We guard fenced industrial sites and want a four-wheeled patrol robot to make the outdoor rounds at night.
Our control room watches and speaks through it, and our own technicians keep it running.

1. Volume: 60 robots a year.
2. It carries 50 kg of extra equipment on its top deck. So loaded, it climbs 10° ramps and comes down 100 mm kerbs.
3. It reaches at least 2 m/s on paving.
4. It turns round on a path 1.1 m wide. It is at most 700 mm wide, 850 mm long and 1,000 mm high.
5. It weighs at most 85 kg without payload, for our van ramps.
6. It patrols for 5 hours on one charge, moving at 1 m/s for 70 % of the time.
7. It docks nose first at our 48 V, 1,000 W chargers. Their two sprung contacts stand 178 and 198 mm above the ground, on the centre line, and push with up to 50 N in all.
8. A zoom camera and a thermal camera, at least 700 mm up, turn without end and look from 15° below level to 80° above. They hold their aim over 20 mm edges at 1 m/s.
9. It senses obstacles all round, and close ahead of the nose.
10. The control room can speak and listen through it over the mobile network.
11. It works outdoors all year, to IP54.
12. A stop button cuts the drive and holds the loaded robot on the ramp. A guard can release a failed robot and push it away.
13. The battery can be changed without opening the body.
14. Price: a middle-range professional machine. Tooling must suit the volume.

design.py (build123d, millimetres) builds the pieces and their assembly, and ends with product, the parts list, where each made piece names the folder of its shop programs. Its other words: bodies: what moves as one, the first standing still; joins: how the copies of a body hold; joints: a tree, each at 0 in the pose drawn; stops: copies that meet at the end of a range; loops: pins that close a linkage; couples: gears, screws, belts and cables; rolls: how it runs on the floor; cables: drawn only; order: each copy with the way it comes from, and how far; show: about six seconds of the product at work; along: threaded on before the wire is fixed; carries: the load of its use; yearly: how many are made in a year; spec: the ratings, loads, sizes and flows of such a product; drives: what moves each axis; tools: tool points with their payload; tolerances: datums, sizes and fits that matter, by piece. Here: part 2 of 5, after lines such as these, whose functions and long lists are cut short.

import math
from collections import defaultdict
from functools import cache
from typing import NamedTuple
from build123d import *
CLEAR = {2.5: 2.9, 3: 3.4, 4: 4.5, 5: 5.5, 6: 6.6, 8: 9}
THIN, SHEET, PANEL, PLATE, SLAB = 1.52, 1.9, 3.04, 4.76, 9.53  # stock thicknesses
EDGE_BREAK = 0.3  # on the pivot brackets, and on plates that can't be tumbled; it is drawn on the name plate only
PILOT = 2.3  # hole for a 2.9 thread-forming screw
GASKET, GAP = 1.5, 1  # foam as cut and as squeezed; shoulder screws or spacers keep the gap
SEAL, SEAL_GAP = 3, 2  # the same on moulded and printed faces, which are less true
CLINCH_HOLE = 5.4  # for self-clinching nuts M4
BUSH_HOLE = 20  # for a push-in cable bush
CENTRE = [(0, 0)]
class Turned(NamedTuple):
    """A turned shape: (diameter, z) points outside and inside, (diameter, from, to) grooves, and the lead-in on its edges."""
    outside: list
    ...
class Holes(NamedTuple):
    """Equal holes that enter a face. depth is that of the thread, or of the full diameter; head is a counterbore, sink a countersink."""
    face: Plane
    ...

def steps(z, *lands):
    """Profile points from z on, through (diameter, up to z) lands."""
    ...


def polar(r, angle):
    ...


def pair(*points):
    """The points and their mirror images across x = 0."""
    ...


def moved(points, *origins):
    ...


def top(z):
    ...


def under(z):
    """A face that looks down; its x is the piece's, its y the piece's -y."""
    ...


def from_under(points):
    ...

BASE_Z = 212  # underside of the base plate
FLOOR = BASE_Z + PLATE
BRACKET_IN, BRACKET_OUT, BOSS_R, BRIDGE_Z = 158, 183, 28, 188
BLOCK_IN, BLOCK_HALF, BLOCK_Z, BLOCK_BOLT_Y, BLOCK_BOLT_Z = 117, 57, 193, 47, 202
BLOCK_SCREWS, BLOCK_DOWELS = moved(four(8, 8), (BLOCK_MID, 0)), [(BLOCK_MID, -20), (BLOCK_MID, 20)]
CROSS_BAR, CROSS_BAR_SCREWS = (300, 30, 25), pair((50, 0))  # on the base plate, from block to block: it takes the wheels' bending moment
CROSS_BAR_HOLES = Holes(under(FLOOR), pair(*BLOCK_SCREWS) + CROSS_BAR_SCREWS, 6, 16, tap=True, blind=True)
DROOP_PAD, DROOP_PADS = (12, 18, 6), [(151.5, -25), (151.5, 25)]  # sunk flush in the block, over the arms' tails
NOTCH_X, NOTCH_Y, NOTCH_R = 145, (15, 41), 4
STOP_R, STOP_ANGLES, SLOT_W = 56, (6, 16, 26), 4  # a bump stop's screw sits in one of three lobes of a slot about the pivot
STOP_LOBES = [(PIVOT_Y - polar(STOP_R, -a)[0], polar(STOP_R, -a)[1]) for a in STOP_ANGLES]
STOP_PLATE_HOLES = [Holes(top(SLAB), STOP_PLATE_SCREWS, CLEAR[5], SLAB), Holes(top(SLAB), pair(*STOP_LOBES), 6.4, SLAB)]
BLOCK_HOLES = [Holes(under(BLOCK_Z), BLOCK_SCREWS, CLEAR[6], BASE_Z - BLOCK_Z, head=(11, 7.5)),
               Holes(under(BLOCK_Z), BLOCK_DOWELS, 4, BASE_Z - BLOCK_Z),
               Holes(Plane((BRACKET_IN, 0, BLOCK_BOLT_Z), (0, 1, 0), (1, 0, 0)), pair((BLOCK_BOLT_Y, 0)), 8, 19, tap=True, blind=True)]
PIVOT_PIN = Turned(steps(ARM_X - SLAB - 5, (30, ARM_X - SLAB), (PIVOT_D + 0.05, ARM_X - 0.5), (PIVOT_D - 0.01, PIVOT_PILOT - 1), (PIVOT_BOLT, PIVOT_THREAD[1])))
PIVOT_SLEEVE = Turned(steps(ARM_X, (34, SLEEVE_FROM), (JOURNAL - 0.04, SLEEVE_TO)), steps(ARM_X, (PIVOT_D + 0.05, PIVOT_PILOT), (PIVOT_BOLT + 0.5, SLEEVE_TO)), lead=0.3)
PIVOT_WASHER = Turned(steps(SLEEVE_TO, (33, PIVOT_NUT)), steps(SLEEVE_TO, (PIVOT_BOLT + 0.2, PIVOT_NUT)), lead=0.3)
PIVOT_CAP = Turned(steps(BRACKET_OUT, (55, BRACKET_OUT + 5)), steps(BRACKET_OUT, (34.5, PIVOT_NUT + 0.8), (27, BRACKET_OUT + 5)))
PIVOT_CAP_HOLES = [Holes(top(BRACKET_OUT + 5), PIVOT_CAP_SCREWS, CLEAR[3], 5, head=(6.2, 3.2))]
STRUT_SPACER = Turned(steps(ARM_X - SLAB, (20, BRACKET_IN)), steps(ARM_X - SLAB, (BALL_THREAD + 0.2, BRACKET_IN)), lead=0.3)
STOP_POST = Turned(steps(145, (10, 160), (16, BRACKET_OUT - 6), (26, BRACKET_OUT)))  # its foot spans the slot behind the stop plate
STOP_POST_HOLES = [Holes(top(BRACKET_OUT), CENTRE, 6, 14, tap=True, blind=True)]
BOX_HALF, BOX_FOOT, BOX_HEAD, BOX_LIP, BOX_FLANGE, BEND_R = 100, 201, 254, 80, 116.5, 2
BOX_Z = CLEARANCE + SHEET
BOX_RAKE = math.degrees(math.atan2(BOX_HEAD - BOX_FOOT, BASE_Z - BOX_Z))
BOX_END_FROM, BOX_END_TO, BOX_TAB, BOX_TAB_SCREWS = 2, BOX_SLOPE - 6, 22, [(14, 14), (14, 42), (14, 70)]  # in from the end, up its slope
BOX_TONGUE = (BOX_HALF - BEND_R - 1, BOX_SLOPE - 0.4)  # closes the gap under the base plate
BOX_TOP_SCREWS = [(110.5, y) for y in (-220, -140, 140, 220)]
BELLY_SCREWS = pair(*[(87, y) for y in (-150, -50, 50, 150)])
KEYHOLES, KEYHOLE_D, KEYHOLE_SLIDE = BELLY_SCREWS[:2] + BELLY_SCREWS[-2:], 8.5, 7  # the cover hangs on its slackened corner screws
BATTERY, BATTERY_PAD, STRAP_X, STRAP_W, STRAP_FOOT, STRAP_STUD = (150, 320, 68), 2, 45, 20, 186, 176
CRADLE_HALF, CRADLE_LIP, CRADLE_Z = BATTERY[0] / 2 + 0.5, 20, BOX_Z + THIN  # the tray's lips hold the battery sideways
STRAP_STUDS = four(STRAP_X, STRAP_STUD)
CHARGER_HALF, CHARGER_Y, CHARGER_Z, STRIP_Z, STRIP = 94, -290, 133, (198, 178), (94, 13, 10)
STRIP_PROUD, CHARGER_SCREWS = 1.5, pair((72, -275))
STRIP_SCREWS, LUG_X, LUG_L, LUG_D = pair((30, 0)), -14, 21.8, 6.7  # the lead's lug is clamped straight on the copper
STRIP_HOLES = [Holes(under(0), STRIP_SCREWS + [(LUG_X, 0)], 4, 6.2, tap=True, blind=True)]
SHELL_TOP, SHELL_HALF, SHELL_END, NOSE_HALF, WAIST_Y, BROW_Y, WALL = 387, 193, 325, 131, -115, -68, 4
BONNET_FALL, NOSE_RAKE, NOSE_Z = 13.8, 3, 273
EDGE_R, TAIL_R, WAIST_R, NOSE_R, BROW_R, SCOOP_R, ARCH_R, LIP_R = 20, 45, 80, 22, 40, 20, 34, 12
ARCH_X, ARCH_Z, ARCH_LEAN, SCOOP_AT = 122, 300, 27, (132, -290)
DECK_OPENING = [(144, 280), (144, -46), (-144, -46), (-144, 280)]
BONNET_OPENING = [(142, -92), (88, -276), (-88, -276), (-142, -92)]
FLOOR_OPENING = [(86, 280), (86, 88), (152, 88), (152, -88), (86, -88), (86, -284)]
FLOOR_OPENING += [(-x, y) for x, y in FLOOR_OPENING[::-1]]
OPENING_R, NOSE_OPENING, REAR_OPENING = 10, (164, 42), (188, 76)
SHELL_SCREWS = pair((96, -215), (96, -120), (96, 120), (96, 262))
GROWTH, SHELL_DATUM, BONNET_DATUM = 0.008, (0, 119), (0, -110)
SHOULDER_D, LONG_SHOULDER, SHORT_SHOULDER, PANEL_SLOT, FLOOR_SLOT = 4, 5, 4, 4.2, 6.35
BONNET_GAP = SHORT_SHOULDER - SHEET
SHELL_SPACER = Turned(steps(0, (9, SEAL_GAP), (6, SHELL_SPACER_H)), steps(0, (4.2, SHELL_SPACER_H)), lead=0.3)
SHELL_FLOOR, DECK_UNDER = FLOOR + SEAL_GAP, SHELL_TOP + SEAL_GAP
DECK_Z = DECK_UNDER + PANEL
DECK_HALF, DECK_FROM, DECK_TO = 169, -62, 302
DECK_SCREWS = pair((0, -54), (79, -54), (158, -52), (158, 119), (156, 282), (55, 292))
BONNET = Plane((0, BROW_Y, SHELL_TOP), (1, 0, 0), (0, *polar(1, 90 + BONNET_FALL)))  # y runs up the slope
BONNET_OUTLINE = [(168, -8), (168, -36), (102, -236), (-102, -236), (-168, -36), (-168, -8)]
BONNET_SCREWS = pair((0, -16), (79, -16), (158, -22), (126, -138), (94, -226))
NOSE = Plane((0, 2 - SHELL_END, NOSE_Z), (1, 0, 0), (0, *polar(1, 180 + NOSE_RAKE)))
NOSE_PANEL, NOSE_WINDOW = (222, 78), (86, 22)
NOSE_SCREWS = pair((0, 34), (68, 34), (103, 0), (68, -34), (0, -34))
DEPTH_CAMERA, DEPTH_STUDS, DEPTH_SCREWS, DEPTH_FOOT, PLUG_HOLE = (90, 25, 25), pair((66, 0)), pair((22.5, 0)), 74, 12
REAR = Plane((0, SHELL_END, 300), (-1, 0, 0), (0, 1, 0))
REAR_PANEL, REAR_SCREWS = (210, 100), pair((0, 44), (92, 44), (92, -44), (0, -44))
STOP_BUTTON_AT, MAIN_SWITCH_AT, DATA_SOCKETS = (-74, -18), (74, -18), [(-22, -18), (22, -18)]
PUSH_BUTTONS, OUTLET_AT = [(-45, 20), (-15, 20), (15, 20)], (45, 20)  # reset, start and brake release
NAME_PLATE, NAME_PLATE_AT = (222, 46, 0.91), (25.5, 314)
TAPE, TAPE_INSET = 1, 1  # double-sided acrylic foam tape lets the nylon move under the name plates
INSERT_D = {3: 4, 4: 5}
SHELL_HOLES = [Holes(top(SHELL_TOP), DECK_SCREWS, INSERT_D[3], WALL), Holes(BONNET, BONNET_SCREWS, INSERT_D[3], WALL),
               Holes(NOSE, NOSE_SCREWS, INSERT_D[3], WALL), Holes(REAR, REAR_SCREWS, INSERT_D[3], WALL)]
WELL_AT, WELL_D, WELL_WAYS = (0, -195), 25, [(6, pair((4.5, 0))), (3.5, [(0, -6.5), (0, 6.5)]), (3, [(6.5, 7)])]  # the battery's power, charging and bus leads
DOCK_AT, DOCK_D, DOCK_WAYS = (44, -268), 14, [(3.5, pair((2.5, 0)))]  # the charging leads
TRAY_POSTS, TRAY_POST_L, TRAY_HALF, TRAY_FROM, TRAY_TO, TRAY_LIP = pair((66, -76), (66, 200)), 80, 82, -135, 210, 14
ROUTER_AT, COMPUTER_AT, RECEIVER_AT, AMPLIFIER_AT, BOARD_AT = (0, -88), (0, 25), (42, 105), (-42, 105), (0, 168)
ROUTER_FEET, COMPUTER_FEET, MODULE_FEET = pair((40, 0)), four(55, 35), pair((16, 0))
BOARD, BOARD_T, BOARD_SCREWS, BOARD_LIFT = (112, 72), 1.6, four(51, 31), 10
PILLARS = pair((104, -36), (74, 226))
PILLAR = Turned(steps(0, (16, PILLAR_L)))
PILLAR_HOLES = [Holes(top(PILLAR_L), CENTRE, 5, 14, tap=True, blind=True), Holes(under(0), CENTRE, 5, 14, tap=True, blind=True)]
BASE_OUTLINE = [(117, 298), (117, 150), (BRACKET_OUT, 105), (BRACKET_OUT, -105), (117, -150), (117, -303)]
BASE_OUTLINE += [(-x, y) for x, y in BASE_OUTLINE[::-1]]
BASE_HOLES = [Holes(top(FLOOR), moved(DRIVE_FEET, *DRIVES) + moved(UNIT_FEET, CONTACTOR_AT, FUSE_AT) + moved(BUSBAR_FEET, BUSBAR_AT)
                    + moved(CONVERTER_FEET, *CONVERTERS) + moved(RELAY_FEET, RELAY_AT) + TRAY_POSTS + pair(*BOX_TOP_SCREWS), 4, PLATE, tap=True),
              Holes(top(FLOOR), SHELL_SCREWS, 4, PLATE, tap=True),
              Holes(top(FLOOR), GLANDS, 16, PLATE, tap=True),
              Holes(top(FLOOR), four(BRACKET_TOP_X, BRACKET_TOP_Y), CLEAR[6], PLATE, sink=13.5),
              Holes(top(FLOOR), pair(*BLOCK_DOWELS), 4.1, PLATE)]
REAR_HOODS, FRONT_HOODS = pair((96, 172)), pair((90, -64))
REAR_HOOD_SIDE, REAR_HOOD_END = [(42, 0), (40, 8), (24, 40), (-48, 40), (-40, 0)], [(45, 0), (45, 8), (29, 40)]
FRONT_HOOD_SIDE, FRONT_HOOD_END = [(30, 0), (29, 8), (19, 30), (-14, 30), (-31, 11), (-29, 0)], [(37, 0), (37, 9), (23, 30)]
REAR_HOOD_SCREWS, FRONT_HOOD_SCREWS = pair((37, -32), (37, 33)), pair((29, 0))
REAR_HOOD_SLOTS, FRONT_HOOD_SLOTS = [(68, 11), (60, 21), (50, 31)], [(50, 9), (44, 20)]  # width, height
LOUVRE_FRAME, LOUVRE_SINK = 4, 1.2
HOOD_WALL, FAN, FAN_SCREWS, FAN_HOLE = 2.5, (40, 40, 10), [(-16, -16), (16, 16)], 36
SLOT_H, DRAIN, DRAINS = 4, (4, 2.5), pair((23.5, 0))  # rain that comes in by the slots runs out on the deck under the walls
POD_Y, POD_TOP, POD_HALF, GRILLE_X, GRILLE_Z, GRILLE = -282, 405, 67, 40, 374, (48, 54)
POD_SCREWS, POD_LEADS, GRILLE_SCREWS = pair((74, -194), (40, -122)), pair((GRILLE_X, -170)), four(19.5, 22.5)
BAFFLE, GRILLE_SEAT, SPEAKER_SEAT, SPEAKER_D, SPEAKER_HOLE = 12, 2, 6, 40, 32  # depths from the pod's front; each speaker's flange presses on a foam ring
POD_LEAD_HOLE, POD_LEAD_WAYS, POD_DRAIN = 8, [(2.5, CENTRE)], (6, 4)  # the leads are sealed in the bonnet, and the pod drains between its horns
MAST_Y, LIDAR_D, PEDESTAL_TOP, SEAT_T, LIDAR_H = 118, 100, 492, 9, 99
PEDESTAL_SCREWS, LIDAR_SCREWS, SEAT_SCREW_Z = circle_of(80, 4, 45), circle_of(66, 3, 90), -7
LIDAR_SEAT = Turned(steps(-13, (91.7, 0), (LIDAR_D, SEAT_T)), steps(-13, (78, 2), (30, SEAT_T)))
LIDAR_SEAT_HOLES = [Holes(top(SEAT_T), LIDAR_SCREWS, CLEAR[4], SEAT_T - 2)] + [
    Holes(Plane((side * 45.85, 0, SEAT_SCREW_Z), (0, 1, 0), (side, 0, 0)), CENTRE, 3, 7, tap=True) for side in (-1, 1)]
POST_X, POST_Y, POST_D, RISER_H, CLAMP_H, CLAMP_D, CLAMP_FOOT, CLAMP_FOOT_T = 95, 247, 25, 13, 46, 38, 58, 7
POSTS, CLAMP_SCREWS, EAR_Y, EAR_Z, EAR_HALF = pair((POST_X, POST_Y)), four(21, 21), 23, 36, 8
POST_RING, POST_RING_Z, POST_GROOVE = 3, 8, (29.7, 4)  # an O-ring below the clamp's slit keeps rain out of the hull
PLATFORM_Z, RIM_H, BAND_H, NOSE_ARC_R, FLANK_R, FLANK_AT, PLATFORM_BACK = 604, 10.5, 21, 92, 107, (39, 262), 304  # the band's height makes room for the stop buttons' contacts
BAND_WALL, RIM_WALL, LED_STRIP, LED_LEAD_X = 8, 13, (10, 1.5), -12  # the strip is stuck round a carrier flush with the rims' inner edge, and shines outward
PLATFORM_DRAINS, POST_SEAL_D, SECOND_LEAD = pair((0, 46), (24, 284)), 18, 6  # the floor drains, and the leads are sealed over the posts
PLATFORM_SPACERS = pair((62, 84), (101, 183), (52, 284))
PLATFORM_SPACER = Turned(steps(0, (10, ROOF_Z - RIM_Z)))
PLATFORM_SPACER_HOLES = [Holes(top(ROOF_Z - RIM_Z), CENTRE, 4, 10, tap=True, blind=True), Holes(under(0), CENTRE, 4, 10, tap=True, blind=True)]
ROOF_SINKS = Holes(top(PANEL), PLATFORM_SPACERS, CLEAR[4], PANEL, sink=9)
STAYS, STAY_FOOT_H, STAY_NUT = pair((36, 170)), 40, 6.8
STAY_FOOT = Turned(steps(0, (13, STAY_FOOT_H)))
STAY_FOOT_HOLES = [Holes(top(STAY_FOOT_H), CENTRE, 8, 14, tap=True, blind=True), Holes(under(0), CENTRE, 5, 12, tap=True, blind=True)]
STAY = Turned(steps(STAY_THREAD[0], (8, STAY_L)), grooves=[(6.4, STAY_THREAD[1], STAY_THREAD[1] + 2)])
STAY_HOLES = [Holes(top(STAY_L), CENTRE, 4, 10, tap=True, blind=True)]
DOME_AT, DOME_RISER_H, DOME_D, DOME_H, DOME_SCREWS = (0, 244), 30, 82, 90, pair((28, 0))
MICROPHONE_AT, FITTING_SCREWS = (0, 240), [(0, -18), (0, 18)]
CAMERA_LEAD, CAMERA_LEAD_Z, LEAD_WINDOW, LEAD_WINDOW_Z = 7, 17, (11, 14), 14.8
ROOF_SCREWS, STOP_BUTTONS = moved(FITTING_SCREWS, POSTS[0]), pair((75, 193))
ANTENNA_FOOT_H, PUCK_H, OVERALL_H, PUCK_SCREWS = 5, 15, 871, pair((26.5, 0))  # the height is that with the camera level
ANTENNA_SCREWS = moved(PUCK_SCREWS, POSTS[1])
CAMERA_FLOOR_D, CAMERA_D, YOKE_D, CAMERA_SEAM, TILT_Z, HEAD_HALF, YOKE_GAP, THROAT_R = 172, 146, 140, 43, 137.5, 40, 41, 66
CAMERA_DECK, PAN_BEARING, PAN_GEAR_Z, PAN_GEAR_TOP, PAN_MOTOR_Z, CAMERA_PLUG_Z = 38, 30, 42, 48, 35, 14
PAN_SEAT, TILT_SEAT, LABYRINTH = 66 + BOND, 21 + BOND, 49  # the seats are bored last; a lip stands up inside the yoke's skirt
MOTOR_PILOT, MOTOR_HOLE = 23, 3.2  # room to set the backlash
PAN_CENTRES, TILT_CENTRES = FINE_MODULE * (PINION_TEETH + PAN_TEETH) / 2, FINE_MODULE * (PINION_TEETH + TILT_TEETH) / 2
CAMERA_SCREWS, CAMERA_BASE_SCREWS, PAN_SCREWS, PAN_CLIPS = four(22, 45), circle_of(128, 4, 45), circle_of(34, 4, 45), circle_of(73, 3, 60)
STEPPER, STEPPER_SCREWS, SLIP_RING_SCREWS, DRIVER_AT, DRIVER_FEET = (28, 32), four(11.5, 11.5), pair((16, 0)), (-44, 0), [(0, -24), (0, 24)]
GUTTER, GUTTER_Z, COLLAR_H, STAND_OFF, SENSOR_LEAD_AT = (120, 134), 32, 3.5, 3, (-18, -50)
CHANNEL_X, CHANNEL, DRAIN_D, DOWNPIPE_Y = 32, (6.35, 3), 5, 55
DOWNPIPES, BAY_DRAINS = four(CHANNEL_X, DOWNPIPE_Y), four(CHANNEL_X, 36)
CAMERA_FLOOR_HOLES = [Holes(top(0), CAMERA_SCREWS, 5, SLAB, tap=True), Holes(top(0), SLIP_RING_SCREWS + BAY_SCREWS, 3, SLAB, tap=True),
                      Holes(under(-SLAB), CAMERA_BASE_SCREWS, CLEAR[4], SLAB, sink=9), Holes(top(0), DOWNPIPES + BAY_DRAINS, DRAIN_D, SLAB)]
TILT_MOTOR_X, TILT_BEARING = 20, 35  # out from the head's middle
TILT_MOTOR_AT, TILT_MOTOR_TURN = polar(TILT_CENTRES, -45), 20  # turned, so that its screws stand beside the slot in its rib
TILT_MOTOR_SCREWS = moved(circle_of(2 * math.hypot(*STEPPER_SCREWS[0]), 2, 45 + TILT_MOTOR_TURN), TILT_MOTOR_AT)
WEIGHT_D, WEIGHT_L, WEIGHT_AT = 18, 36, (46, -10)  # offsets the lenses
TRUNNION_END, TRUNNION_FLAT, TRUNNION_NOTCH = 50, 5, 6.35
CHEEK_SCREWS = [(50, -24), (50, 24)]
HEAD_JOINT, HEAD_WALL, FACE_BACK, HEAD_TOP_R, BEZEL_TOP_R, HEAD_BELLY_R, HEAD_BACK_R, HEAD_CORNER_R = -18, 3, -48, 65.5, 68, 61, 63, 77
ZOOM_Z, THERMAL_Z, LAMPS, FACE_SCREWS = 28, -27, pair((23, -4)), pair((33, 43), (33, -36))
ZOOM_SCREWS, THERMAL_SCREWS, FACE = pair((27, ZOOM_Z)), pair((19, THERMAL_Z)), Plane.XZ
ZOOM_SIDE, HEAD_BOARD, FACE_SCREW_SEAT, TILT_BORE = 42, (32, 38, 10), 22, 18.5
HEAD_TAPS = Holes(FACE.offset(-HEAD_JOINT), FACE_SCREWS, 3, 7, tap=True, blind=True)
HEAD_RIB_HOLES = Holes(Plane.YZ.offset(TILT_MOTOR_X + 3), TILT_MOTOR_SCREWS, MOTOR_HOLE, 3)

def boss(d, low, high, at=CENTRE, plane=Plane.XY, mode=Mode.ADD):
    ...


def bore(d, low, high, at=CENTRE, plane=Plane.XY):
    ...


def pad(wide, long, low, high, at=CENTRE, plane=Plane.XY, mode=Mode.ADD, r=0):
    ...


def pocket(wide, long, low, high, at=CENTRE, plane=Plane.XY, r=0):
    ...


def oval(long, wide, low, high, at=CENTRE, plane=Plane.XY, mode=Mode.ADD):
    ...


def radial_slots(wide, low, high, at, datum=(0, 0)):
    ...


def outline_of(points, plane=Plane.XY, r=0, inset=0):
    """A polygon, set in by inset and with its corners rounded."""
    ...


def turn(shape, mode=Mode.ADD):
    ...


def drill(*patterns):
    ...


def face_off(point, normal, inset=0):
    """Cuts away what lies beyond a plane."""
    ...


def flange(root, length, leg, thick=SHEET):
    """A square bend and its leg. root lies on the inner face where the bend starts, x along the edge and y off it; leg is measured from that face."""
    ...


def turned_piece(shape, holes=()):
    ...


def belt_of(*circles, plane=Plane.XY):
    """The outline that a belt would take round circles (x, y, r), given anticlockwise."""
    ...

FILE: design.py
def make_bracket_block():
    with BuildPart() as block:
        pad(BRACKET_IN - BLOCK_IN, 2 * BLOCK_HALF, BLOCK_Z, BASE_Z, [((BRACKET_IN + BLOCK_IN) / 2, 0)], r=2)
        pocket(2 * (BRACKET_IN - NOTCH_X), NOTCH_Y[1] - NOTCH_Y[0], BLOCK_Z, BLOCK_Z + DROOP_PAD[2], [(BRACKET_IN, side * sum(NOTCH_Y) / 2) for side in (-1, 1)], r=NOTCH_R)
        drill(*BLOCK_HOLES)
    return block.part


def stop_outline():
    with BuildSketch() as outline:
        with Locations((0, -15)):
            RectangleRounded(81, 62, 16)
        with Locations((0, 4)):
            RectangleRounded(81, 24, 6)
        with Locations((0, 25)):
            RectangleRounded(52, 32, 5)
        fillet([v for v in outline.vertices() if abs(v.Y - 16) < 0.01 and abs(v.X) < 27], 3)
    return outline.sketch


def make_stop_plate():
    with BuildPart() as plate:
        extrude(stop_outline(), amount=SLAB)
        with BuildSketch():
            for a, b in zip(STOP_LOBES, STOP_LOBES[1:]):
                for start, end in zip(pair(a), pair(b)):
                    SlotCenterPoint((Vector(start) + Vector(end)) / 2, end, SLOT_W)
        extrude(amount=SLAB, mode=Mode.SUBTRACT)
        drill(*STOP_PLATE_HOLES)
    return plate.part


def make_pivot_pin():
    return turned_piece(PIVOT_PIN)


def make_pivot_washer():
    return turned_piece(PIVOT_WASHER)


def make_pivot_sleeve():
    return turned_piece(PIVOT_SLEEVE)


def make_pivot_cap():
    return turned_piece(PIVOT_CAP, PIVOT_CAP_HOLES)


def make_strut_spacer():
    return turned_piece(STRUT_SPACER)


def make_stop_post():
    return turned_piece(STOP_POST, STOP_POST_HOLES)


# Chassis

BASE_SINKS = Holes(under(BASE_Z), from_under(PILLARS), CLEAR[5], PLATE, sink=11.2)
CROSS_BAR_SINKS = Holes(under(BASE_Z), CROSS_BAR_SCREWS, CLEAR[6], PLATE, sink=13.5)


def base_blank():
    with BuildPart() as plate:
        extrude(outline_of(BASE_OUTLINE, top(BASE_Z), r=6), amount=PLATE)
        bore(CLEAR[6], BASE_Z, FLOOR, pair(*BLOCK_SCREWS))
        bore(CLEAR[4], BASE_Z, FLOOR, CHARGER_SCREWS)
        bore(WELL_D, BASE_Z, FLOOR, [WELL_AT])
        bore(DOCK_D, BASE_Z, FLOOR, [DOCK_AT])
    return plate.part


def make_base_plate():
    with BuildPart() as plate:
        add(base_blank())
        drill(*BASE_HOLES, BASE_SINKS, CROSS_BAR_SINKS)
    return plate.part


def make_cross_bar():
    with BuildPart() as bar:
        pad(*CROSS_BAR[:2], FLOOR, FLOOR + CROSS_BAR[2])
        drill(CROSS_BAR_HOLES)
    return bar.part


def box_reach(z):
    """How far the battery box's sloped end stands from the middle at a height."""
    return BOX_FOOT + (z - BOX_Z) * math.tan(math.radians(BOX_RAKE))


BOX_END = Plane((0, -BOX_FOOT, BOX_Z), (-1, 0, 0), (0, *polar(1, BOX_RAKE)))  # inner face of the front end plate; y runs up its slope
WEB_LOW, WEB_HIGH = BOX_Z + SHEET + BEND_R, BASE_Z - SHEET - BEND_R
WEB_FOOT, WEB_HEAD = box_reach(WEB_LOW) - 3, box_reach(WEB_HIGH) - 3
TAB_SCREWS = [(side * p.Y, p.Z) for p in (BOX_END.from_local_coords((0, v, u)) for u, v in BOX_TAB_SCREWS) for side in (-1, 1)]
BOX_SIDE_HOLES = [Holes(Plane.YZ.offset(BOX_HALF), TAB_SCREWS, CLINCH_HOLE, SHEET),
                  Holes(under(BOX_Z), [p for p in BELLY_SCREWS if p[0] > 0], CLINCH_HOLE, SHEET),
                  Holes(top(BASE_Z), BOX_TOP_SCREWS, CLEAR[4], SHEET)]


def make_box_side():
    with BuildPart() as side:
        extrude(outline_of([(-WEB_FOOT, WEB_LOW), (WEB_FOOT, WEB_LOW), (WEB_HEAD, WEB_HIGH), (-WEB_HEAD, WEB_HIGH)], Plane.YZ.offset(BOX_HALF - SHEET)), amount=SHEET)
        flange(Plane((BOX_HALF, 0, WEB_HIGH), (0, 1, 0), (1, 0, 0)), 2 * WEB_HEAD, BOX_FLANGE - BOX_HALF)
        flange(Plane((BOX_HALF - SHEET, 0, WEB_LOW), (0, 1, 0), (-1, 0, 0)), 2 * WEB_FOOT, BOX_HALF - SHEET - BOX_LIP)
        drill(*BOX_SIDE_HOLES)
    return side.part


def make_box_end():
    half, middle, long = BOX_HALF - BEND_R, (BOX_END_FROM + BOX_END_TO) / 2, BOX_END_TO - BOX_END_FROM
    with BuildPart() as end:
        pad(2 * half, long, -SHEET, 0, [(0, middle)])
        for side in (-1, 1):
            flange(Plane((side * half, middle, 0), (0, -side, 0), (0, 0, 1)), long, BOX_TAB)
        face_off((0, BOX_END_TO, BEND_R), (0, *polar(1, BOX_RAKE)))
        pad(2 * BOX_TONGUE[0], BOX_TONGUE[1] - middle, -SHEET, 0, [(0, (middle + BOX_TONGUE[1]) / 2)])
        bore(CLEAR[4], -BOX_HALF - SHEET, BOX_HALF + SHEET, [(v, u) for u, v in BOX_TAB_SCREWS], Plane.YZ)
    return end.part


def make_belly_cover():
    with BuildPart() as cover:
        pad(2 * BOX_HALF, 2 * BOX_FOOT, 0, SHEET, r=3)
        bore(CLEAR[4], 0, SHEET, BELLY_SCREWS)
        with BuildSketch():
            for x, y in KEYHOLES:
                SlotCenterPoint((x, y + KEYHOLE_SLIDE / 2), (x, y), CLEAR[4])
        extrude(amount=SHEET, mode=Mode.SUBTRACT)
        bore(KEYHOLE_D, 0, SHEET, moved(KEYHOLES, (0, KEYHOLE_SLIDE)))
        bore(4, 0, SHEET, STRAP_STUDS)  # press studs M4
    return cover.part


def battery_tray_floor():
    with BuildPart() as floor:
        pad(2 * (CRADLE_HALF - BEND_R), 2 * STRAP_FOOT, -THIN, 0)
        bore(CLEAR[4], -THIN, 0, STRAP_STUDS)
    return floor.part


def make_battery_tray():
    with BuildPart() as tray:
        add(battery_tray_floor())
        for side in (-1, 1):
            flange(Plane((side * (CRADLE_HALF - BEND_R), 0, 0), (0, -side, 0), (0, 0, 1)), 2 * STRAP_FOOT, CRADLE_LIP, THIN)
    return tray.part


def hat(half, high, foot, wide, thick):
    """A top-hat strip along x: its crown's inner face lies at z = high, its feet stand on z = 0."""
    pad(2 * (half - BEND_R), wide, high, high + thick)
    for side in (-1, 1):
        flange(Plane((side * (half - BEND_R), 0, high), (0, side, 0), (0, 0, -1)), wide, high - thick - BEND_R, thick)
        flange(Plane((side * (half + thick), 0, thick + BEND_R), (0, -side, 0), (side, 0, 0)), wide, foot - half - thick, thick)


STRAP = (BATTERY[1] / 2 + 0.5, BATTERY[2] + 2 * BATTERY_PAD - 1, STRAP_FOOT, STRAP_W, SHEET)
DEPTH_BRACKET = (DEPTH_CAMERA[0] / 2 + 6, DEPTH_CAMERA[2] - PANEL + 1, DEPTH_FOOT, 24, THIN)


def make_battery_strap():
    with BuildPart() as strap:
        hat(*STRAP)
        bore(CLEAR[4], 0, SHEET, pair((STRAP_STUD, 0)))
    return strap.part


def make_battery_pad():
    with BuildPart() as foam:
        pad(BATTERY[0] - 10, BATTERY[1] - 20, 0, BATTERY_PAD, r=8)
    return foam.part


def make_charging_block():
    back = [(-box_reach(z) - 3, z) for z in (CHARGER_Z, BASE_Z)]
    front = Plane((0, CHARGER_Y, 0), (1, 0, 0), (0, -1, 0))
    strips = [(0, z) for z in STRIP_Z]
    with BuildPart() as block:
        extrude(outline_of([(CHARGER_Y, BASE_Z), (CHARGER_Y, CHARGER_Z), *back], Plane.YZ), amount=CHARGER_HALF, both=True)
        chamfer(block.edges().group_by(Axis.Y)[0].filter_by(Axis.Z), 7)
        chamfer([e for e in block.edges().group_by(Axis.Z)[0] if e.center().Y < back[0][0] - 1], 3)
        pocket(2 * CHARGER_HALF - 14, 90, CHARGER_Z + 4, BASE_Z, [(0, CHARGER_Y + 49)])  # hollow behind
        pad(STRIP[0] + 10, 44, -STRIP[2] + STRIP_PROUD - 3, -2, [(0, sum(STRIP_Z) / 2)], front)
        pad(20, 18, BASE_Z - 12, BASE_Z, [(x + math.copysign(6, x), y - 3) for x, y in CHARGER_SCREWS])
        bore(INSERT_D[4], BASE_Z - 9, BASE_Z, CHARGER_SCREWS)
        oval(STRIP[0] + 0.6, STRIP[1] + 0.6, STRIP_PROUD - STRIP[2], 1, strips, front, Mode.SUBTRACT)
        bore(CLEAR[4], -14, 0, moved(STRIP_SCREWS, *strips), front)
        pocket(42, 11, -14, 0, strips, front, r=3)
        pocket(118, 7, -1, 1, [(0, 159)], front)  # the dock's guide lies in this recess
        pocket(30, 7, -2, 1, [(0, 165)], front)
        for side in (-1, 1):  # scallops at the foot of the flanks
            bore(26, side * (CHARGER_HALF - 4), side * (CHARGER_HALF + 1), [(back[0][0] - 24, CHARGER_Z + 1)], Plane.YZ)
    return block.part


def make_charging_strip():
    with BuildPart() as strip:
        oval(*STRIP[:2], 0, STRIP[2])
        chamfer(strip.edges().group_by(Axis.Z)[-1], 0.5)
        drill(*STRIP_HOLES)
    return strip.part


def make_deck_pillar():
    return turned_piece(PILLAR, PILLAR_HOLES)


TRAY_BUSHES = [(0, -36), (0, 105)]
TRAY_M4, TRAY_M3 = TRAY_POSTS + moved(ROUTER_FEET, ROUTER_AT) + moved(COMPUTER_FEET, COMPUTER_AT), moved(MODULE_FEET, RECEIVER_AT, AMPLIFIER_AT) + moved(BOARD_SCREWS, BOARD_AT)


def tray_floor():
    with BuildPart() as floor:
        pad(2 * (TRAY_HALF - BEND_R), TRAY_TO - TRAY_FROM, -SHEET, 0, [(0, (TRAY_FROM + TRAY_TO) / 2)])
        bore(CLEAR[4], -SHEET, 0, TRAY_M4)
        bore(CLEAR[3], -SHEET, 0, TRAY_M3)
        bore(BUSH_HOLE, -SHEET, 0, TRAY_BUSHES)
    return floor.part


def make_electronics_tray():
    with BuildPart() as tray:
        add(tray_floor())
        for side in (-1, 1):
            flange(Plane((side * (TRAY_HALF - BEND_R), (TRAY_FROM + TRAY_TO) / 2, 0), (0, -side, 0), (0, 0, 1)), TRAY_TO - TRAY_FROM, TRAY_LIP)
    return tray.part


def make_power_board():
    with BuildPart() as board:
        pad(*BOARD, 0, BOARD_T, r=3)
        bore(3.2, 0, BOARD_T, BOARD_SCREWS)
    return board.part


# Shell and its panels

def rear_arch(inset):
    with BuildPart() as arch:
        with BuildSketch(Plane.YZ.offset(50)) as side:
            add(outline_of([(400, 120), (400, ARCH_Z), (175, ARCH_Z), (65, 120)], inset=-inset))
            fillet(side.vertices().group_by(Axis.Y)[-1].sort_by(Axis.X)[0], 105 + inset)
        extrude(amount=200, dir=(1, 0, 0))
        face_off((ARCH_X, 0, FLOOR), (-polar(1, ARCH_LEAN)[0], 0, polar(1, ARCH_LEAN)[1]), -inset)
        fillet([e for e in arch.faces().sort_by(Axis.X)[0].edges() if e.center().Z > 130 and e.center().Y < 390], ARCH_R + inset)
    return arch.part

def front_scoop(inset):
    outward = Vector(SHELL_END + WAIST_Y, NOSE_HALF - SHELL_HALF).normalized()
    with BuildPart() as scoop:
        pad(300, 400, 100, 360, [(170, -260)])
        face_off((*SCOOP_AT, FLOOR), (-1, -0.05, 0), -inset)
        face_off((SHELL_HALF, WAIST_Y, ARCH_Z + 1), outward * -0.62 + Vector(0, 0, 0.78), -inset)
        face_off((SHELL_HALF, WAIST_Y - 1, FLOOR), (-0.3, 0.87, 0.4), -inset)
        fillet([e for e in scoop.edges() if e.center().X < 300 and e.center().Y > -450 and 110 < e.center().Z < 350], SCOOP_R + inset)
    return scoop.part


@cache
def shell_body(inset):
    """The shell's outer body, or with its wall as inset the room inside."""
    plan = [(NOSE_HALF - 6, -SHELL_END - 21), (SHELL_HALF, WAIST_Y), (SHELL_HALF, SHELL_END)]
    with BuildPart() as body:
        extrude(outline_of(plan + [(-x, y) for x, y in plan[::-1]], top(FLOOR - 60), inset=inset), amount=300)
        face_off(NOSE.origin, NOSE.z_dir, inset)
        for y, r in ((SHELL_END, TAIL_R), (WAIST_Y, WAIST_R), (-SHELL_END, NOSE_R)):
            fillet([e for e in body.edges() if e.bounding_box().size.Z > 250 and abs(e.center().Y - y) < 12], r - inset)
        with BuildSketch(Plane.YZ) as side:
            foot = Vector(BROW_Y, SHELL_TOP) - Vector(polar(350, BONNET_FALL))
            add(outline_of([(400, 100), (400, SHELL_TOP), (BROW_Y, SHELL_TOP), (foot.X, foot.Y), (foot.X, 100)], inset=inset))
            fillet(side.vertices().group_by(Axis.Y)[-1].sort_by(Axis.X)[0], BROW_R - inset)
        extrude(amount=250, both=True, mode=Mode.INTERSECT)
        fillet([e for e in body.edges() if e.bounding_box().min.Z > 300 and e.bounding_box().size.X < 300], EDGE_R - inset)
        skin = body.faces()
        for hollow in (rear_arch(inset), front_scoop(inset)):
            add([hollow, hollow.mirror(Plane.YZ)], mode=Mode.SUBTRACT)
            middles = [(e, Vector(abs((e @ 0.5).X), (e @ 0.5).Y, (e @ 0.5).Z)) for e in body.edges() if (e @ 0.5).Z > FLOOR - 59]
            fillet([e for e, p in middles if hollow.shell().distance_to(p) < 1e-3 and any(f.distance_to(p) < 1e-3 for f in skin)], LIP_R - inset)
        face_off((0, 0, SHELL_FLOOR), (0, 0, -1), inset)
        fillet(body.faces().sort_by(Axis.Z)[0].edges(), LIP_R - inset)
    return body.part


def make_shell():
    with BuildPart() as shell:
        add(shell_body(0))
        add(shell_body(WALL), mode=Mode.SUBTRACT)
        for opening in (DECK_OPENING, BONNET_OPENING):
            extrude(outline_of(opening, top(330), OPENING_R), amount=70, mode=Mode.SUBTRACT)
        extrude(outline_of(FLOOR_OPENING, top(SHELL_FLOOR - 1), OPENING_R), amount=WALL + 2, mode=Mode.SUBTRACT)
        pocket(*NOSE_OPENING, -10, 6, plane=Plane(NOSE.origin, (1, 0, 0), (0, -1, 0)), r=OPENING_R)
        pocket(*REAR_OPENING, -WALL - 1, 1, plane=REAR, r=OPENING_R)
        radial_slots(FLOOR_SLOT, SHELL_FLOOR - 1, SHELL_FLOOR + WALL + 1, SHELL_SCREWS, SHELL_DATUM)
        drill(*SHELL_HOLES)
    return shell.part


def make_shell_spacer():
    return turned_piece(SHELL_SPACER)


def deck_outline():
    with BuildSketch() as outline:
        with Locations((0, (DECK_FROM + DECK_TO) / 2)):
            Rectangle(2 * DECK_HALF, DECK_TO - DECK_FROM)
        fillet(outline.vertices().group_by(Axis.Y)[-1], 22)
        fillet(outline.vertices().group_by(Axis.Y)[0], 4)
    return outline.sketch


def make_deck():
    with BuildPart() as deck:
        extrude(deck_outline(), amount=PANEL)
        radial_slots(PANEL_SLOT, 0, PANEL, DECK_SCREWS, SHELL_DATUM)
        bore(CLEAR[3], 0, PANEL, moved(REAR_HOOD_SCREWS + FAN_SCREWS, *REAR_HOODS) + moved(DOME_SCREWS, DOME_AT))
        bore(CLEAR[4], 0, PANEL, moved(PEDESTAL_SCREWS, (0, MAST_Y)))
        bore(CLEAR[5], 0, PANEL, moved(CLAMP_SCREWS, *POSTS) + STAYS + PILLARS[:2])
        bore(FAN_HOLE, 0, PANEL, REAR_HOODS + [(0, MAST_Y)])
        bore(BUSH_HOLE, 0, PANEL, POSTS + [DOME_AT])
    return deck.part


def make_bonnet():
    with BuildPart() as bonnet:
        extrude(outline_of(BONNET_OUTLINE, r=8), amount=SHEET)
        radial_slots(PANEL_SLOT, 0, SHEET, BONNET_SCREWS, BONNET_DATUM)
        bore(CLEAR[3], 0, SHEET, moved(FRONT_HOOD_SCREWS, *FRONT_HOODS) + POD_SCREWS)
        bore(FAN_HOLE, 0, SHEET, FRONT_HOODS)
        bore(POD_LEAD_HOLE, 0, SHEET, POD_LEADS)
    return bonnet.part


def gasket(outside, inside, holes=(), d=INSERT_D[3] + 1.5, thick=GASKET):
    with BuildPart() as frame:  # self-adhesive closed-cell foam
        extrude(outside, amount=thick, dir=(0, 0, 1))
        extrude(inside, amount=thick, dir=(0, 0, 1), mode=Mode.SUBTRACT)
        if holes:
            bore(d, 0, thick, holes)
    return frame.part


def make_deck_gasket():
    return gasket(deck_outline(), outline_of(DECK_OPENING, r=OPENING_R), DECK_SCREWS, thick=SEAL)


def make_bonnet_gasket():
    opening = [(x, (y - BROW_Y) / math.cos(math.radians(BONNET_FALL))) for x, y in BONNET_OPENING]
    return gasket(outline_of(BONNET_OUTLINE, r=8), outline_of(opening, r=OPENING_R), BONNET_SCREWS, thick=SEAL)


def make_nose_gasket():
    return gasket(SlotOverall(*NOSE_PANEL), RectangleRounded(*NOSE_OPENING, OPENING_R), NOSE_SCREWS)


def make_rear_gasket():
    return gasket(RectangleRounded(*REAR_PANEL, 8), RectangleRounded(*REAR_OPENING, OPENING_R), REAR_SCREWS)


def make_floor_gasket():
    return gasket(outline_of(FLOOR_OPENING, r=OPENING_R, inset=-17.5), outline_of(FLOOR_OPENING, r=OPENING_R), SHELL_SCREWS, SHELL_SPACER.outside[0][0] + 0.2, SEAL)


def make_nose_panel():
    with BuildPart() as panel:
        oval(*NOSE_PANEL, 0, PANEL)
        oval(*NOSE_WINDOW, 0, PANEL, mode=Mode.SUBTRACT)
        radial_slots(PANEL_SLOT, 0, PANEL, NOSE_SCREWS)
        bore(3, 0, PANEL, DEPTH_STUDS)  # flush press studs M3
    return panel.part


def make_depth_bracket():
    with BuildPart() as bracket:
        hat(*DEPTH_BRACKET)
        bore(CLEAR[3], 0, 30, DEPTH_STUDS + DEPTH_SCREWS)
        bore(PLUG_HOLE, 0, 30)
    return bracket.part


def make_rear_panel():
    with BuildPart() as panel:
        pad(*REAR_PANEL, 0, PANEL, r=8)
        radial_slots(PANEL_SLOT, 0, PANEL, REAR_SCREWS)
        bore(22.3, 0, PANEL, [STOP_BUTTON_AT, MAIN_SWITCH_AT] + DATA_SOCKETS)  # IEC 60947-5-1 holes
        bore(16.2, 0, PANEL, PUSH_BUTTONS + [OUTLET_AT])
    return panel.part


def make_name_plate():
    with BuildPart() as plate:
        oval(*NAME_PLATE[:2], 0, NAME_PLATE[2])
        chamfer(plate.edges().group_by(Axis.Z)[-1], EDGE_BREAK)
    return plate.part


def make_name_plate_tape():
    with BuildPart() as tape:
        oval(NAME_PLATE[0] - 2 * TAPE_INSET, NAME_PLATE[1] - 2 * TAPE_INSET, 0, TAPE)
    return tape.part


def hood_body(side, end, inset):
    with BuildPart() as body:
        below = lambda points: [(points[0][0], -10)] + points + [(points[-1][0], -10)]
        extrude(outline_of(below(side), Plane.YZ, inset=inset), amount=60, both=True)
        extrude(outline_of(below(end + [(-x, z) for x, z in end[::-1]]), Plane.XZ, inset=inset), amount=60, both=True, mode=Mode.INTERSECT)
        face_off((0, 0, 0), (0, 0, -1))
        if not inset:
            fillet([e for e in body.edges() if e.bounding_box().max.Z > 1], 1.5)
    return body.part


def hood(side, end, slots, screws, fan_screws=()):
    collar = slots[-1][1] + SLOT_H / 2  # a standpipe as high as the top slot keeps rain off the vent hole and holds the filter
    with BuildPart() as cover:
        add(hood_body(side, end, 0))
        add(hood_body(side, end, HOOD_WALL), mode=Mode.SUBTRACT)
        with BuildPart(mode=Mode.SUBTRACT):  # the louvres lie in a sunk field
            extrude(outline_of(end + [(-x, z) for x, z in end[::-1]], Plane.XZ.offset(10), r=1.5, inset=LOUVRE_FRAME), amount=50, dir=(0, -1, 0))
            add(hood_body(side, end, LOUVRE_SINK), mode=Mode.SUBTRACT)
        for wide, z in slots:
            oval(wide, SLOT_H, 15, 60, [(0, z)], Plane.XZ, Mode.SUBTRACT)
        pad(10, 9, 0, 10, [(x + math.copysign(1.5, x), y) for x, y in screws], r=2)
        boss(FAN_HOLE + 5, 0, collar)
        pad(2 * end[0][0] - 2, HOOD_WALL, 0, 7)
        if fan_screws:
            boss(9, 0, 12, fan_screws)
        bore(FAN_HOLE + 1, 0, collar)
        bore(PILOT, 0, 9, [*screws, *fan_screws])
        pocket(DRAIN[0], 120, 0, DRAIN[1], DRAINS)
    return cover.part


def make_rear_hood():
    return hood(REAR_HOOD_SIDE, REAR_HOOD_END, REAR_HOOD_SLOTS, REAR_HOOD_SCREWS, FAN_SCREWS)


def make_front_hood():
    return hood(FRONT_HOOD_SIDE, FRONT_HOOD_END, FRONT_HOOD_SLOTS, FRONT_HOOD_SCREWS)


POD_FRONT = Plane((0, POD_Y, GRILLE_Z), (1, 0, 0), (0, -1, 0))
BONNET_TOP = BONNET.offset(BONNET_GAP + SHEET)


def pod_body(inset):
    with BuildPart() as body:
        extrude(outline_of([(POD_Y, 300), (POD_Y, POD_TOP), (-228, POD_TOP), (-140, 345), (-140, 300)], Plane.YZ, inset=inset), amount=110, both=True)
        for side in (-1, 1):
            face_off((side * POD_HALF, POD_Y, 0), (side * 0.6, -0.8, 0), inset)
            face_off((side * POD_HALF, POD_Y, POD_TOP), (side * 0.84, 0.16, 0.52), inset)
        face_off(BONNET_TOP.origin, -BONNET_TOP.z_dir)
        if not inset:
            fillet([e for e in body.edges() if BONNET_TOP.to_local_coords(e.center()).Z > 1], 4)
    return body.part


def make_speaker_pod():
    grilles = pair((GRILLE_X, 0))
    sump = BONNET_TOP.to_local_coords(Vector(0, POD_Y + HOOD_WALL, SHELL_TOP + (POD_Y - BROW_Y) * math.tan(math.radians(BONNET_FALL))))
    with BuildPart() as pod:
        add(pod_body(0))
        add(pod_body(HOOD_WALL), mode=Mode.SUBTRACT)
        pad(3 * POD_HALF, 66, -BAFFLE, -1, [(0, 3)], POD_FRONT)  # the baffle runs into roof and flanks, and ends a wall's thickness below the grilles' recesses
        pad(26, 50, -24, -1, [(0, -16)], POD_FRONT)
        boss(9, 0, 11, POD_SCREWS, BONNET_TOP)
        pad(30, 5, 0, 11, [(x + math.copysign(15, x), y) for x, y in POD_SCREWS], BONNET_TOP)
        add(pod_body(0), mode=Mode.INTERSECT)
        pocket(20, 46, -21, 1, [(0, -17)], POD_FRONT)  # the gap between the horns
        pocket(22, 30, -3, 1, [(0, 20)], POD_FRONT)
        pocket(28, POD_DRAIN[0], -1, POD_DRAIN[1], [(0, sump.Y + POD_DRAIN[0] / 2 + 1.5)], BONNET_TOP)  # no sealant here
        pocket(GRILLE[0] + 0.6, GRILLE[1] + 0.6, -GRILLE_SEAT, 1, grilles, POD_FRONT, r=3.3)
        bore(SPEAKER_D + 0.5, -SPEAKER_SEAT - SEAL_GAP, 0, grilles, POD_FRONT)
        bore(SPEAKER_HOLE, -BAFFLE - 1, 0, grilles, POD_FRONT)
        bore(PILOT, 1.5 - BAFFLE, 0, moved(GRILLE_SCREWS, *grilles), POD_FRONT)
        bore(PILOT, 0, 8.5, POD_SCREWS, BONNET_TOP)
    return pod.part


def make_speaker_gasket():
    return gasket(Circle(SPEAKER_D / 2), Circle(SPEAKER_HOLE / 2), thick=SEAL)


def make_speaker_grille():
    with BuildPart() as grille:
        with BuildSketch():
            RectangleRounded(*GRILLE, 3)
            for outer, inner in ((22, 18), (16, 12), (10, 6)):
                Circle(outer, mode=Mode.SUBTRACT)
                Circle(inner)
            Rectangle(46, 2.2)
            Rectangle(2.2, 46)
            Circle(3.5, mode=Mode.SUBTRACT)
        extrude(amount=2.5)
        bore(CLEAR[3], 0, 2.5, GRILLE_SCREWS)
    return grille.part


# Mast

def make_lidar_pedestal():
    high = PEDESTAL_TOP - DECK_Z
    with BuildPart() as pedestal:
        turn(Turned(steps(0, (LIDAR_D, high)), steps(0, (66, 9), (92, high))))
        bore(INSERT_D[4], 0, 9, PEDESTAL_SCREWS)
        drill(*[Holes(Plane((side * LIDAR_D / 2, 0, high + SEAT_SCREW_Z), (0, 1, 0), (side, 0, 0)), CENTRE, CLEAR[3], 4.2, sink=6.8) for side in (-1, 1)])
    return pedestal.part


def make_lidar_seat():
    return turned_piece(LIDAR_SEAT, LIDAR_SEAT_HOLES)


def make_post_riser():
    with BuildPart() as riser:
        pad(CLAMP_FOOT, CLAMP_FOOT, 0, RISER_H, r=4)
        bore(BUSH_HOLE + 1, 0, RISER_H)
        bore(CLEAR[5], 0, RISER_H, CLAMP_SCREWS)
    return riser.part


def make_post_clamp():
    with BuildPart() as clamp:
        pad(CLAMP_FOOT, CLAMP_FOOT, 0, CLAMP_FOOT_T, r=4)
        turn(Turned(steps(0, (CLAMP_D, CLAMP_H)), lead=1))
        extrude(belt_of((EAR_Y, EAR_Z, 8), (8, EAR_Z, 9.5), plane=Plane.YZ), amount=EAR_HALF, both=True)
        turn(Turned(steps(0, (BUSH_HOLE + 1, 3), (POST_D + 0.1, CLAMP_H - 1)) + [(POST_D + 2, CLAMP_H)], lead=0), Mode.SUBTRACT)
        bore(POST_GROOVE[0], POST_RING_Z - POST_GROOVE[1] / 2, POST_RING_Z + POST_GROOVE[1] / 2)
        pocket(2, 30, 14, CLAMP_H, [(0, 20)])
        bore(CLEAR[5], -EAR_HALF, EAR_HALF, [(EAR_Y, EAR_Z)], Plane.YZ)
        for side in (-1, 1):
            bore(11, side * EAR_HALF, side * 20, [(EAR_Y, EAR_Z)], Plane.YZ)
            bore(12, side * (CLAMP_D / 2 - 2.5), side * CLAMP_D, [(0, CLAMP_H / 2 + 3)], Plane.YZ)  # the round recess in each flank
        bore(CLEAR[5], 0, CLAMP_FOOT_T, CLAMP_SCREWS)
    return clamp.part


def make_stay_foot():
    return turned_piece(STAY_FOOT, STAY_FOOT_HOLES)


def make_stay_rod():
    return turned_piece(STAY, STAY_HOLES)


def make_antenna_riser():
    with BuildPart() as riser:
        turn(Turned(steps(0, (86, DOME_RISER_H)), steps(0, (76, DOME_RISER_H - 4), (22.5, DOME_RISER_H)), lead=1))
        pad(16, 9, 0, DOME_RISER_H - 2, [(x + math.copysign(3.5, x), y) for x, y in DOME_SCREWS], r=2)
        bore(PILOT, 0, 10, DOME_SCREWS)
    return riser.part


def platform_outline(inset, z=0):
    with BuildSketch(top(z)) as outline:
        add(belt_of((0, MAST_Y, NOSE_ARC_R - inset), (*FLANK_AT, FLANK_R - inset), (-FLANK_AT[0], FLANK_AT[1], FLANK_R - inset)))
        with Locations((0, PLATFORM_BACK - inset)):
            Rectangle(400, 200, align=(Align.CENTER, Align.MIN), mode=Mode.SUBTRACT)
        fillet(outline.vertices().group_by(Axis.Y)[-1], 26 - inset)
    return outline.sketch


def make_platform_floor():
    with BuildPart() as plate:
        extrude(platform_outline(9), amount=PANEL)
        bore(CLEAR[4], 0, PANEL, PLATFORM_SPACERS + STAYS)
        bore(CLEAR[5], 0, PANEL, moved(CLAMP_SCREWS, *POSTS))
        bore(POST_SEAL_D, 0, PANEL, POSTS)
        bore(6, 0, PANEL, PLATFORM_DRAINS)
        bore(16.2, 0, PANEL, [MICROPHONE_AT])
    return plate.part


def roof_blank():
    with BuildPart() as plate:
        extrude(platform_outline(8), amount=PANEL)
        bore(CLEAR[5], 0, PANEL, moved(CAMERA_SCREWS, (0, MAST_Y)))
        bore(CLEAR[3], 0, PANEL, ROOF_SCREWS + ANTENNA_SCREWS)
        bore(22.3, 0, PANEL, STOP_BUTTONS)
        bore(BUSH_HOLE, 0, PANEL, POSTS)
    return plate.part


def make_platform_roof():
    with BuildPart() as plate:
        add(roof_blank())
        drill(ROOF_SINKS)
    return plate.part


def make_platform_rim():
    with BuildPart() as rim:
        loft([platform_outline(2), platform_outline(2, 3), platform_outline(7, RIM_H)], ruled=True)
        extrude(platform_outline(RIM_WALL), amount=RIM_H, mode=Mode.SUBTRACT)
        boss(18, 0, RIM_H, PLATFORM_SPACERS)
        bore(10.4, 0, RIM_H, PLATFORM_SPACERS)
    return rim.part


def make_platform_gasket():
    return gasket(platform_outline(9), platform_outline(RIM_WALL), thick=SEAL)


def make_light_band():
    with BuildPart() as band:
        extrude(platform_outline(0), amount=BAND_H)
        extrude(platform_outline(BAND_WALL), amount=BAND_H, mode=Mode.SUBTRACT)
    return band.part


def make_light_carrier():
    high = BAND_H - 0.5  # it stays clear of the upper rim
    with BuildPart() as carrier:
        extrude(platform_outline(RIM_WALL), amount=high)
        extrude(platform_outline(RIM_WALL + 2.4), amount=high, mode=Mode.SUBTRACT)
        boss(18, 0, high, PLATFORM_SPACERS)
        extrude(platform_outline(RIM_WALL), amount=high, mode=Mode.INTERSECT)
        bore(10.4, 0, high, PLATFORM_SPACERS)
        pocket(5, 10, BAND_H / 2 - 2.5, high, [(LED_LEAD_X, PLATFORM_BACK - RIM_WALL)])  # for the strip's lead
    return carrier.part


def make_platform_spacer():
    return turned_piece(PLATFORM_SPACER, PLATFORM_SPACER_HOLES)


def make_cable_fitting():
    with BuildPart() as fitting:
        pad(30, 46, 0, 10, r=12)
        turn(Turned(steps(0, (29, 26)), lead=2))
        bore(BUSH_HOLE + 1, 0, 22)
        pocket(*LEAD_WINDOW, -15, 0, [(0, LEAD_WINDOW_Z)], Plane.XZ, r=4)
        bore(PILOT, 0, 8, FITTING_SCREWS)
    return fitting.part


def make_antenna_foot():
    with BuildPart() as foot:
        pad(66, 56, 0, ANTENNA_FOOT_H, r=16)
        bore(BUSH_HOLE + 1, 0, ANTENNA_FOOT_H)  # the roof's cable bush stands up in it
        bore(CLEAR[3], 0, ANTENNA_FOOT_H, PUCK_SCREWS)
    return foot.part


# Pan-tilt camera

def make_camera_floor():
    with BuildPart() as floor:
        boss(CAMERA_FLOOR_D, -SLAB, 0)
        with BuildSketch(top(-SLAB)):
            for x, _ in pair((CHANNEL_X, 0)):
                SlotCenterPoint((x, CAMERA_FLOOR_D / 2), (x, -DOWNPIPE_Y), CHANNEL[0])
        extrude(amount=CHANNEL[1], dir=(0, 0, 1), mode=Mode.SUBTRACT)
        drill(*CAMERA_FLOOR_HOLES)
    return floor.part


def make_camera_base():
    motor, back = [(PAN_CENTRES, 0)], Plane((0, 0, CAMERA_PLUG_Z), (-1, 0, 0), (0, 1, 0))
    with BuildPart() as base:
        turn(Turned(steps(0, (CAMERA_D, CAMERA_SEAM), (138.4, LABYRINTH)), steps(0, (134, PAN_BEARING - 2), (62, PAN_BEARING), (PAN_SEAT, CAMERA_DECK), (134, LABYRINTH))))
        boss(11, 0, PAN_BEARING, CAMERA_BASE_SCREWS)
        bore(INSERT_D[4], 0, 9, CAMERA_BASE_SCREWS)
        boss(DRAIN_D + 5, 0, PAN_BEARING, DOWNPIPES)
        with BuildSketch(top(GUTTER_Z)):
            Circle(GUTTER[1] / 2)
            Circle(GUTTER[0] / 2, mode=Mode.SUBTRACT)
            with Locations(*motor):
                Rectangle(40, STEPPER[0] + 6, mode=Mode.SUBTRACT)
        extrude(amount=CAMERA_DECK - GUTTER_Z, mode=Mode.SUBTRACT)
        bore(DRAIN_D, 0, CAMERA_DECK, DOWNPIPES)
        boss(MOTOR_PILOT + 3, CAMERA_DECK, CAMERA_DECK + COLLAR_H, motor)
        boss(8, CAMERA_DECK, CAMERA_DECK + COLLAR_H, [SENSOR_LEAD_AT])
        for middle in (0, 180):  # finger grooves
            ends = [(*polar(CAMERA_D / 2 + 7, middle + a), 23) for a in (-64, 0, 64)]
            with BuildPart(mode=Mode.SUBTRACT):
                revolve(Plane(ends[0], z_dir=(*polar(1, middle + 26), 0)) * Face(Wire.make_circle(9.5)), Axis.Z, 128)
                with Locations(ends[0], ends[2]):
                    Sphere(9.6)
        pad(28, 26, 65, CAMERA_D / 2, plane=back)
        bore(16.3, 60, 80, plane=back)
        pocket(STEPPER[0] + 1, STEPPER[0] + 1, PAN_BEARING - 3, PAN_MOTOR_Z, motor)
        bore(MOTOR_PILOT, PAN_MOTOR_Z, CAMERA_DECK + COLLAR_H, motor)
        bore(MOTOR_HOLE, PAN_MOTOR_Z, CAMERA_DECK, moved(STEPPER_SCREWS, *motor))
        bore(PILOT, PAN_BEARING - 2, CAMERA_DECK, PAN_CLIPS)
        bore(5, PAN_BEARING - 2, CAMERA_DECK + COLLAR_H, [SENSOR_LEAD_AT])
    return base.part


@cache
def yoke_body(inset):
    r, skirt = YOKE_D / 2 - inset, CAMERA_D / 2 - inset
    with BuildPart() as body:
        with BuildSketch(Plane.XZ):
            with BuildLine():
                Polyline((0, TILT_Z + r), (0, CAMERA_SEAM + 1), (skirt, CAMERA_SEAM + 1), (skirt, 51), (skirt - 1, 52), (skirt - 1, 57), (r, 62), (r, TILT_Z))
                RadiusArc((r, TILT_Z), (0, TILT_Z + r), -r)
            make_face()
        revolve(axis=Axis.Z)
        for y in (-18, 18):  # front and back are flattened above the skirt
            with BuildSketch(Plane.XZ.offset(-y)):
                with BuildLine():
                    Polyline((96 - inset, 60), (96 - inset, 30), (0, 30), (0, 220), (80 - inset, 220), (80 - inset, 88))
                    TangentArc((80 - inset, 88), (96 - inset, 60), tangent=(0, -1))
                make_face()
            revolve(axis=Axis((0, y, 0), (0, 0, 1)), mode=Mode.INTERSECT)
    return body.part


def throat(grown):
    """The room that the head swings in."""
    with BuildPart() as room:
        boss(2 * (THROAT_R + grown), -90, 90, [(0, TILT_Z)], Plane.XZ)
        pad(200, 180, TILT_Z - 30, 230)
        pad(2 * (YOKE_GAP + grown), 200, 0, 240, mode=Mode.INTERSECT)
    return room.part


def yoke_room():
    with BuildPart() as room:
        add(yoke_body(HEAD_WALL))
        add(throat(HEAD_WALL), mode=Mode.SUBTRACT)
        face_off((0, 0, TILT_Z - 6), (0, 0, 1))
    return room.part


def make_camera_yoke():
    with BuildPart() as yoke:
        add(yoke_body(0))
        face_off((0, 0, TILT_Z), (0, 0, 1))
        add(yoke_room(), mode=Mode.SUBTRACT)
        boss(11, PAN_GEAR_TOP, 74, PAN_SCREWS)
        pad(2 * TRUNNION_END, 20, TILT_Z - 11, TILT_Z)
        add(throat(0), mode=Mode.SUBTRACT)
        bore(INSERT_D[4], PAN_GEAR_TOP, PAN_GEAR_TOP + 10, PAN_SCREWS)
        bore(12, -TRUNNION_END, TRUNNION_END, [(0, TILT_Z)], Plane.YZ)
        pad(TRUNNION_NOTCH - 0.2, 10, TILT_Z - 8, TILT_Z - TRUNNION_FLAT, pair((YOKE_GAP + TRUNNION_NOTCH / 2, 0)))  # keys in the trunnions' notches
        pocket(16, 14, TILT_Z - 7, TILT_Z, pair((TRUNNION_END + 8, 0)))
        bore(CLEAR[3], TILT_Z - 7, TILT_Z, pair(*CHEEK_SCREWS))
    return yoke.part


def make_cheek_cap():
    with BuildPart() as cap:
        add(yoke_body(0))
        face_off((0, 0, TILT_Z + 0.3), (0, 0, -1))
        face_off((YOKE_GAP, 0, 0), (-1, 0, 0))
        bore(12, 0, TRUNNION_END, [(0, TILT_Z)], Plane.YZ)
        pocket(15, 14, TILT_Z, TILT_Z + 8, [(TRUNNION_END + 7.5, 0)])
        bore(PILOT, TILT_Z, TILT_Z + 10, CHEEK_SCREWS)
    return cap.part


def barrel(top_r, belly_r, half):
    """The head seen from the front: flat sides between two arcs."""
    high, low = math.sqrt(top_r ** 2 - half ** 2), -math.sqrt(belly_r ** 2 - half ** 2)
    with BuildSketch(Plane.XZ) as section:
        with BuildLine():
            Line((half, low), (half, high))
            ThreePointArc((half, high), (0, top_r), (-half, high))
            Line((-half, high), (-half, low))
            ThreePointArc((-half, low), (0, -belly_r), (half, low))
        make_face()
    return section.sketch


@cache
def head_body(inset):
    r = HEAD_BACK_R - inset
    section = barrel(HEAD_TOP_R - inset, HEAD_BELLY_R - inset, HEAD_HALF - inset)
    with BuildPart() as body:
        with BuildSketch(Plane.XZ):
            with BuildLine():
                Polyline((r, 0), (r, 46 - inset / 2), (r - 17, 68 - inset / 2), (0, 68 - inset / 2), (0, -r))
                RadiusArc((0, -r), (r, 0), -r)
            make_face()
        revolve(axis=Axis.Z)
        extrude(section, amount=-80, mode=Mode.INTERSECT)
        extrude(section, amount=-HEAD_JOINT)
    return body.part


def head_shell_casting():
    """The head's two halves are the heat sink of cameras, lamps and motor. Ribs and bosses run straight back to the wall, so that the die's core draws."""
    y, z = TILT_MOTOR_AT
    with BuildPart() as head:  # the R0.8 in the inside corners of both halves is not drawn
        add(head_body(0))
        add(head_body(HEAD_WALL), mode=Mode.SUBTRACT)
        pad(12, 6, -HEAD_BACK_R, -HEAD_JOINT, [(x + math.copysign(3, x), v) for x, v in FACE_SCREWS], FACE, r=2.5)
        pad(64, 64, TILT_MOTOR_X, TILT_MOTOR_X + 3, [(y + 17, z - 12)], Plane.YZ)  # the motor's rib
        oval(40 + MOTOR_PILOT, MOTOR_PILOT, TILT_MOTOR_X, TILT_MOTOR_X + 3, [(y - 20, z)], Plane.YZ, Mode.SUBTRACT)
        pad(5, 26, -HEAD_BACK_R, -HEAD_JOINT, pair((TILT_BEARING + 1, 0)), FACE, r=1.5)  # for the bearings
        pad(4, WEIGHT_D + 4, -HEAD_BACK_R, -WEIGHT_AT[0], pair((12, WEIGHT_AT[1])), FACE)  # the balance weight's cradle
        add(head_body(0), mode=Mode.INTERSECT)
        bore(WEIGHT_D + 0.3, -WEIGHT_L / 2, WEIGHT_L / 2, [WEIGHT_AT], Plane.YZ)
    return head.part


def make_head_shell():
    with BuildPart() as head:
        add(head_shell_casting())
        for side in (-1, 1):
            bore(TILT_BORE, side * 30, side * HEAD_HALF, plane=Plane.YZ)
            bore(TILT_SEAT, side * TILT_BEARING, side * HEAD_HALF, plane=Plane.YZ)  # bearings 6801, with contact seals
        bore(6, TILT_MOTOR_X + 3, HEAD_HALF, TILT_MOTOR_SCREWS, Plane.YZ)  # for the key, behind the cheek
        drill(HEAD_RIB_HOLES, HEAD_TAPS)
    return head.part

@cache
def bezel_body(inset):
    with BuildPart() as body:
        extrude(barrel(BEZEL_TOP_R - inset, HEAD_BELLY_R - inset, HEAD_HALF - inset), amount=80, both=True)
        with Locations((0, 29, 0)):
            Sphere(100 - inset, rotation=(0, 0, 90), mode=Mode.INTERSECT)
        Sphere(HEAD_CORNER_R - inset, rotation=(0, 90, 0), mode=Mode.INTERSECT)
        extrude(Rot(-20, 0, 0) * barrel(120, THROAT_R - 2 - inset, 44), amount=120, both=True, mode=Mode.INTERSECT)  # the chin clears the yoke at full dip
        face_off((0, HEAD_JOINT, 0), (0, 1, 0))
    return body.part


WINDOWS = [((0, ZOOM_Z), 46, 57), ((0, THERMAL_Z), 31, 60)]  # place, glass, its seat ahead of the tilt axis
LAMP_SEAT = 58
CHIN_NOTCH, CHIN_NOTCH_AT, CHIN_NOTCHES = 21, 44, [(x + math.copysign(6, x), z - 6) for x, z in FACE_SCREWS[2:]]  # the lower screws lie in open corners
FACE_BOSS_R, FACE_CORNER = 5.5, 30  # the screws' bosses run into the corners, and leave no narrow gap for the ceramic
FACE_CORNERS = [tuple(v + math.copysign(FACE_CORNER / 2 - FACE_BOSS_R, v) for v in at) for at in FACE_SCREWS]
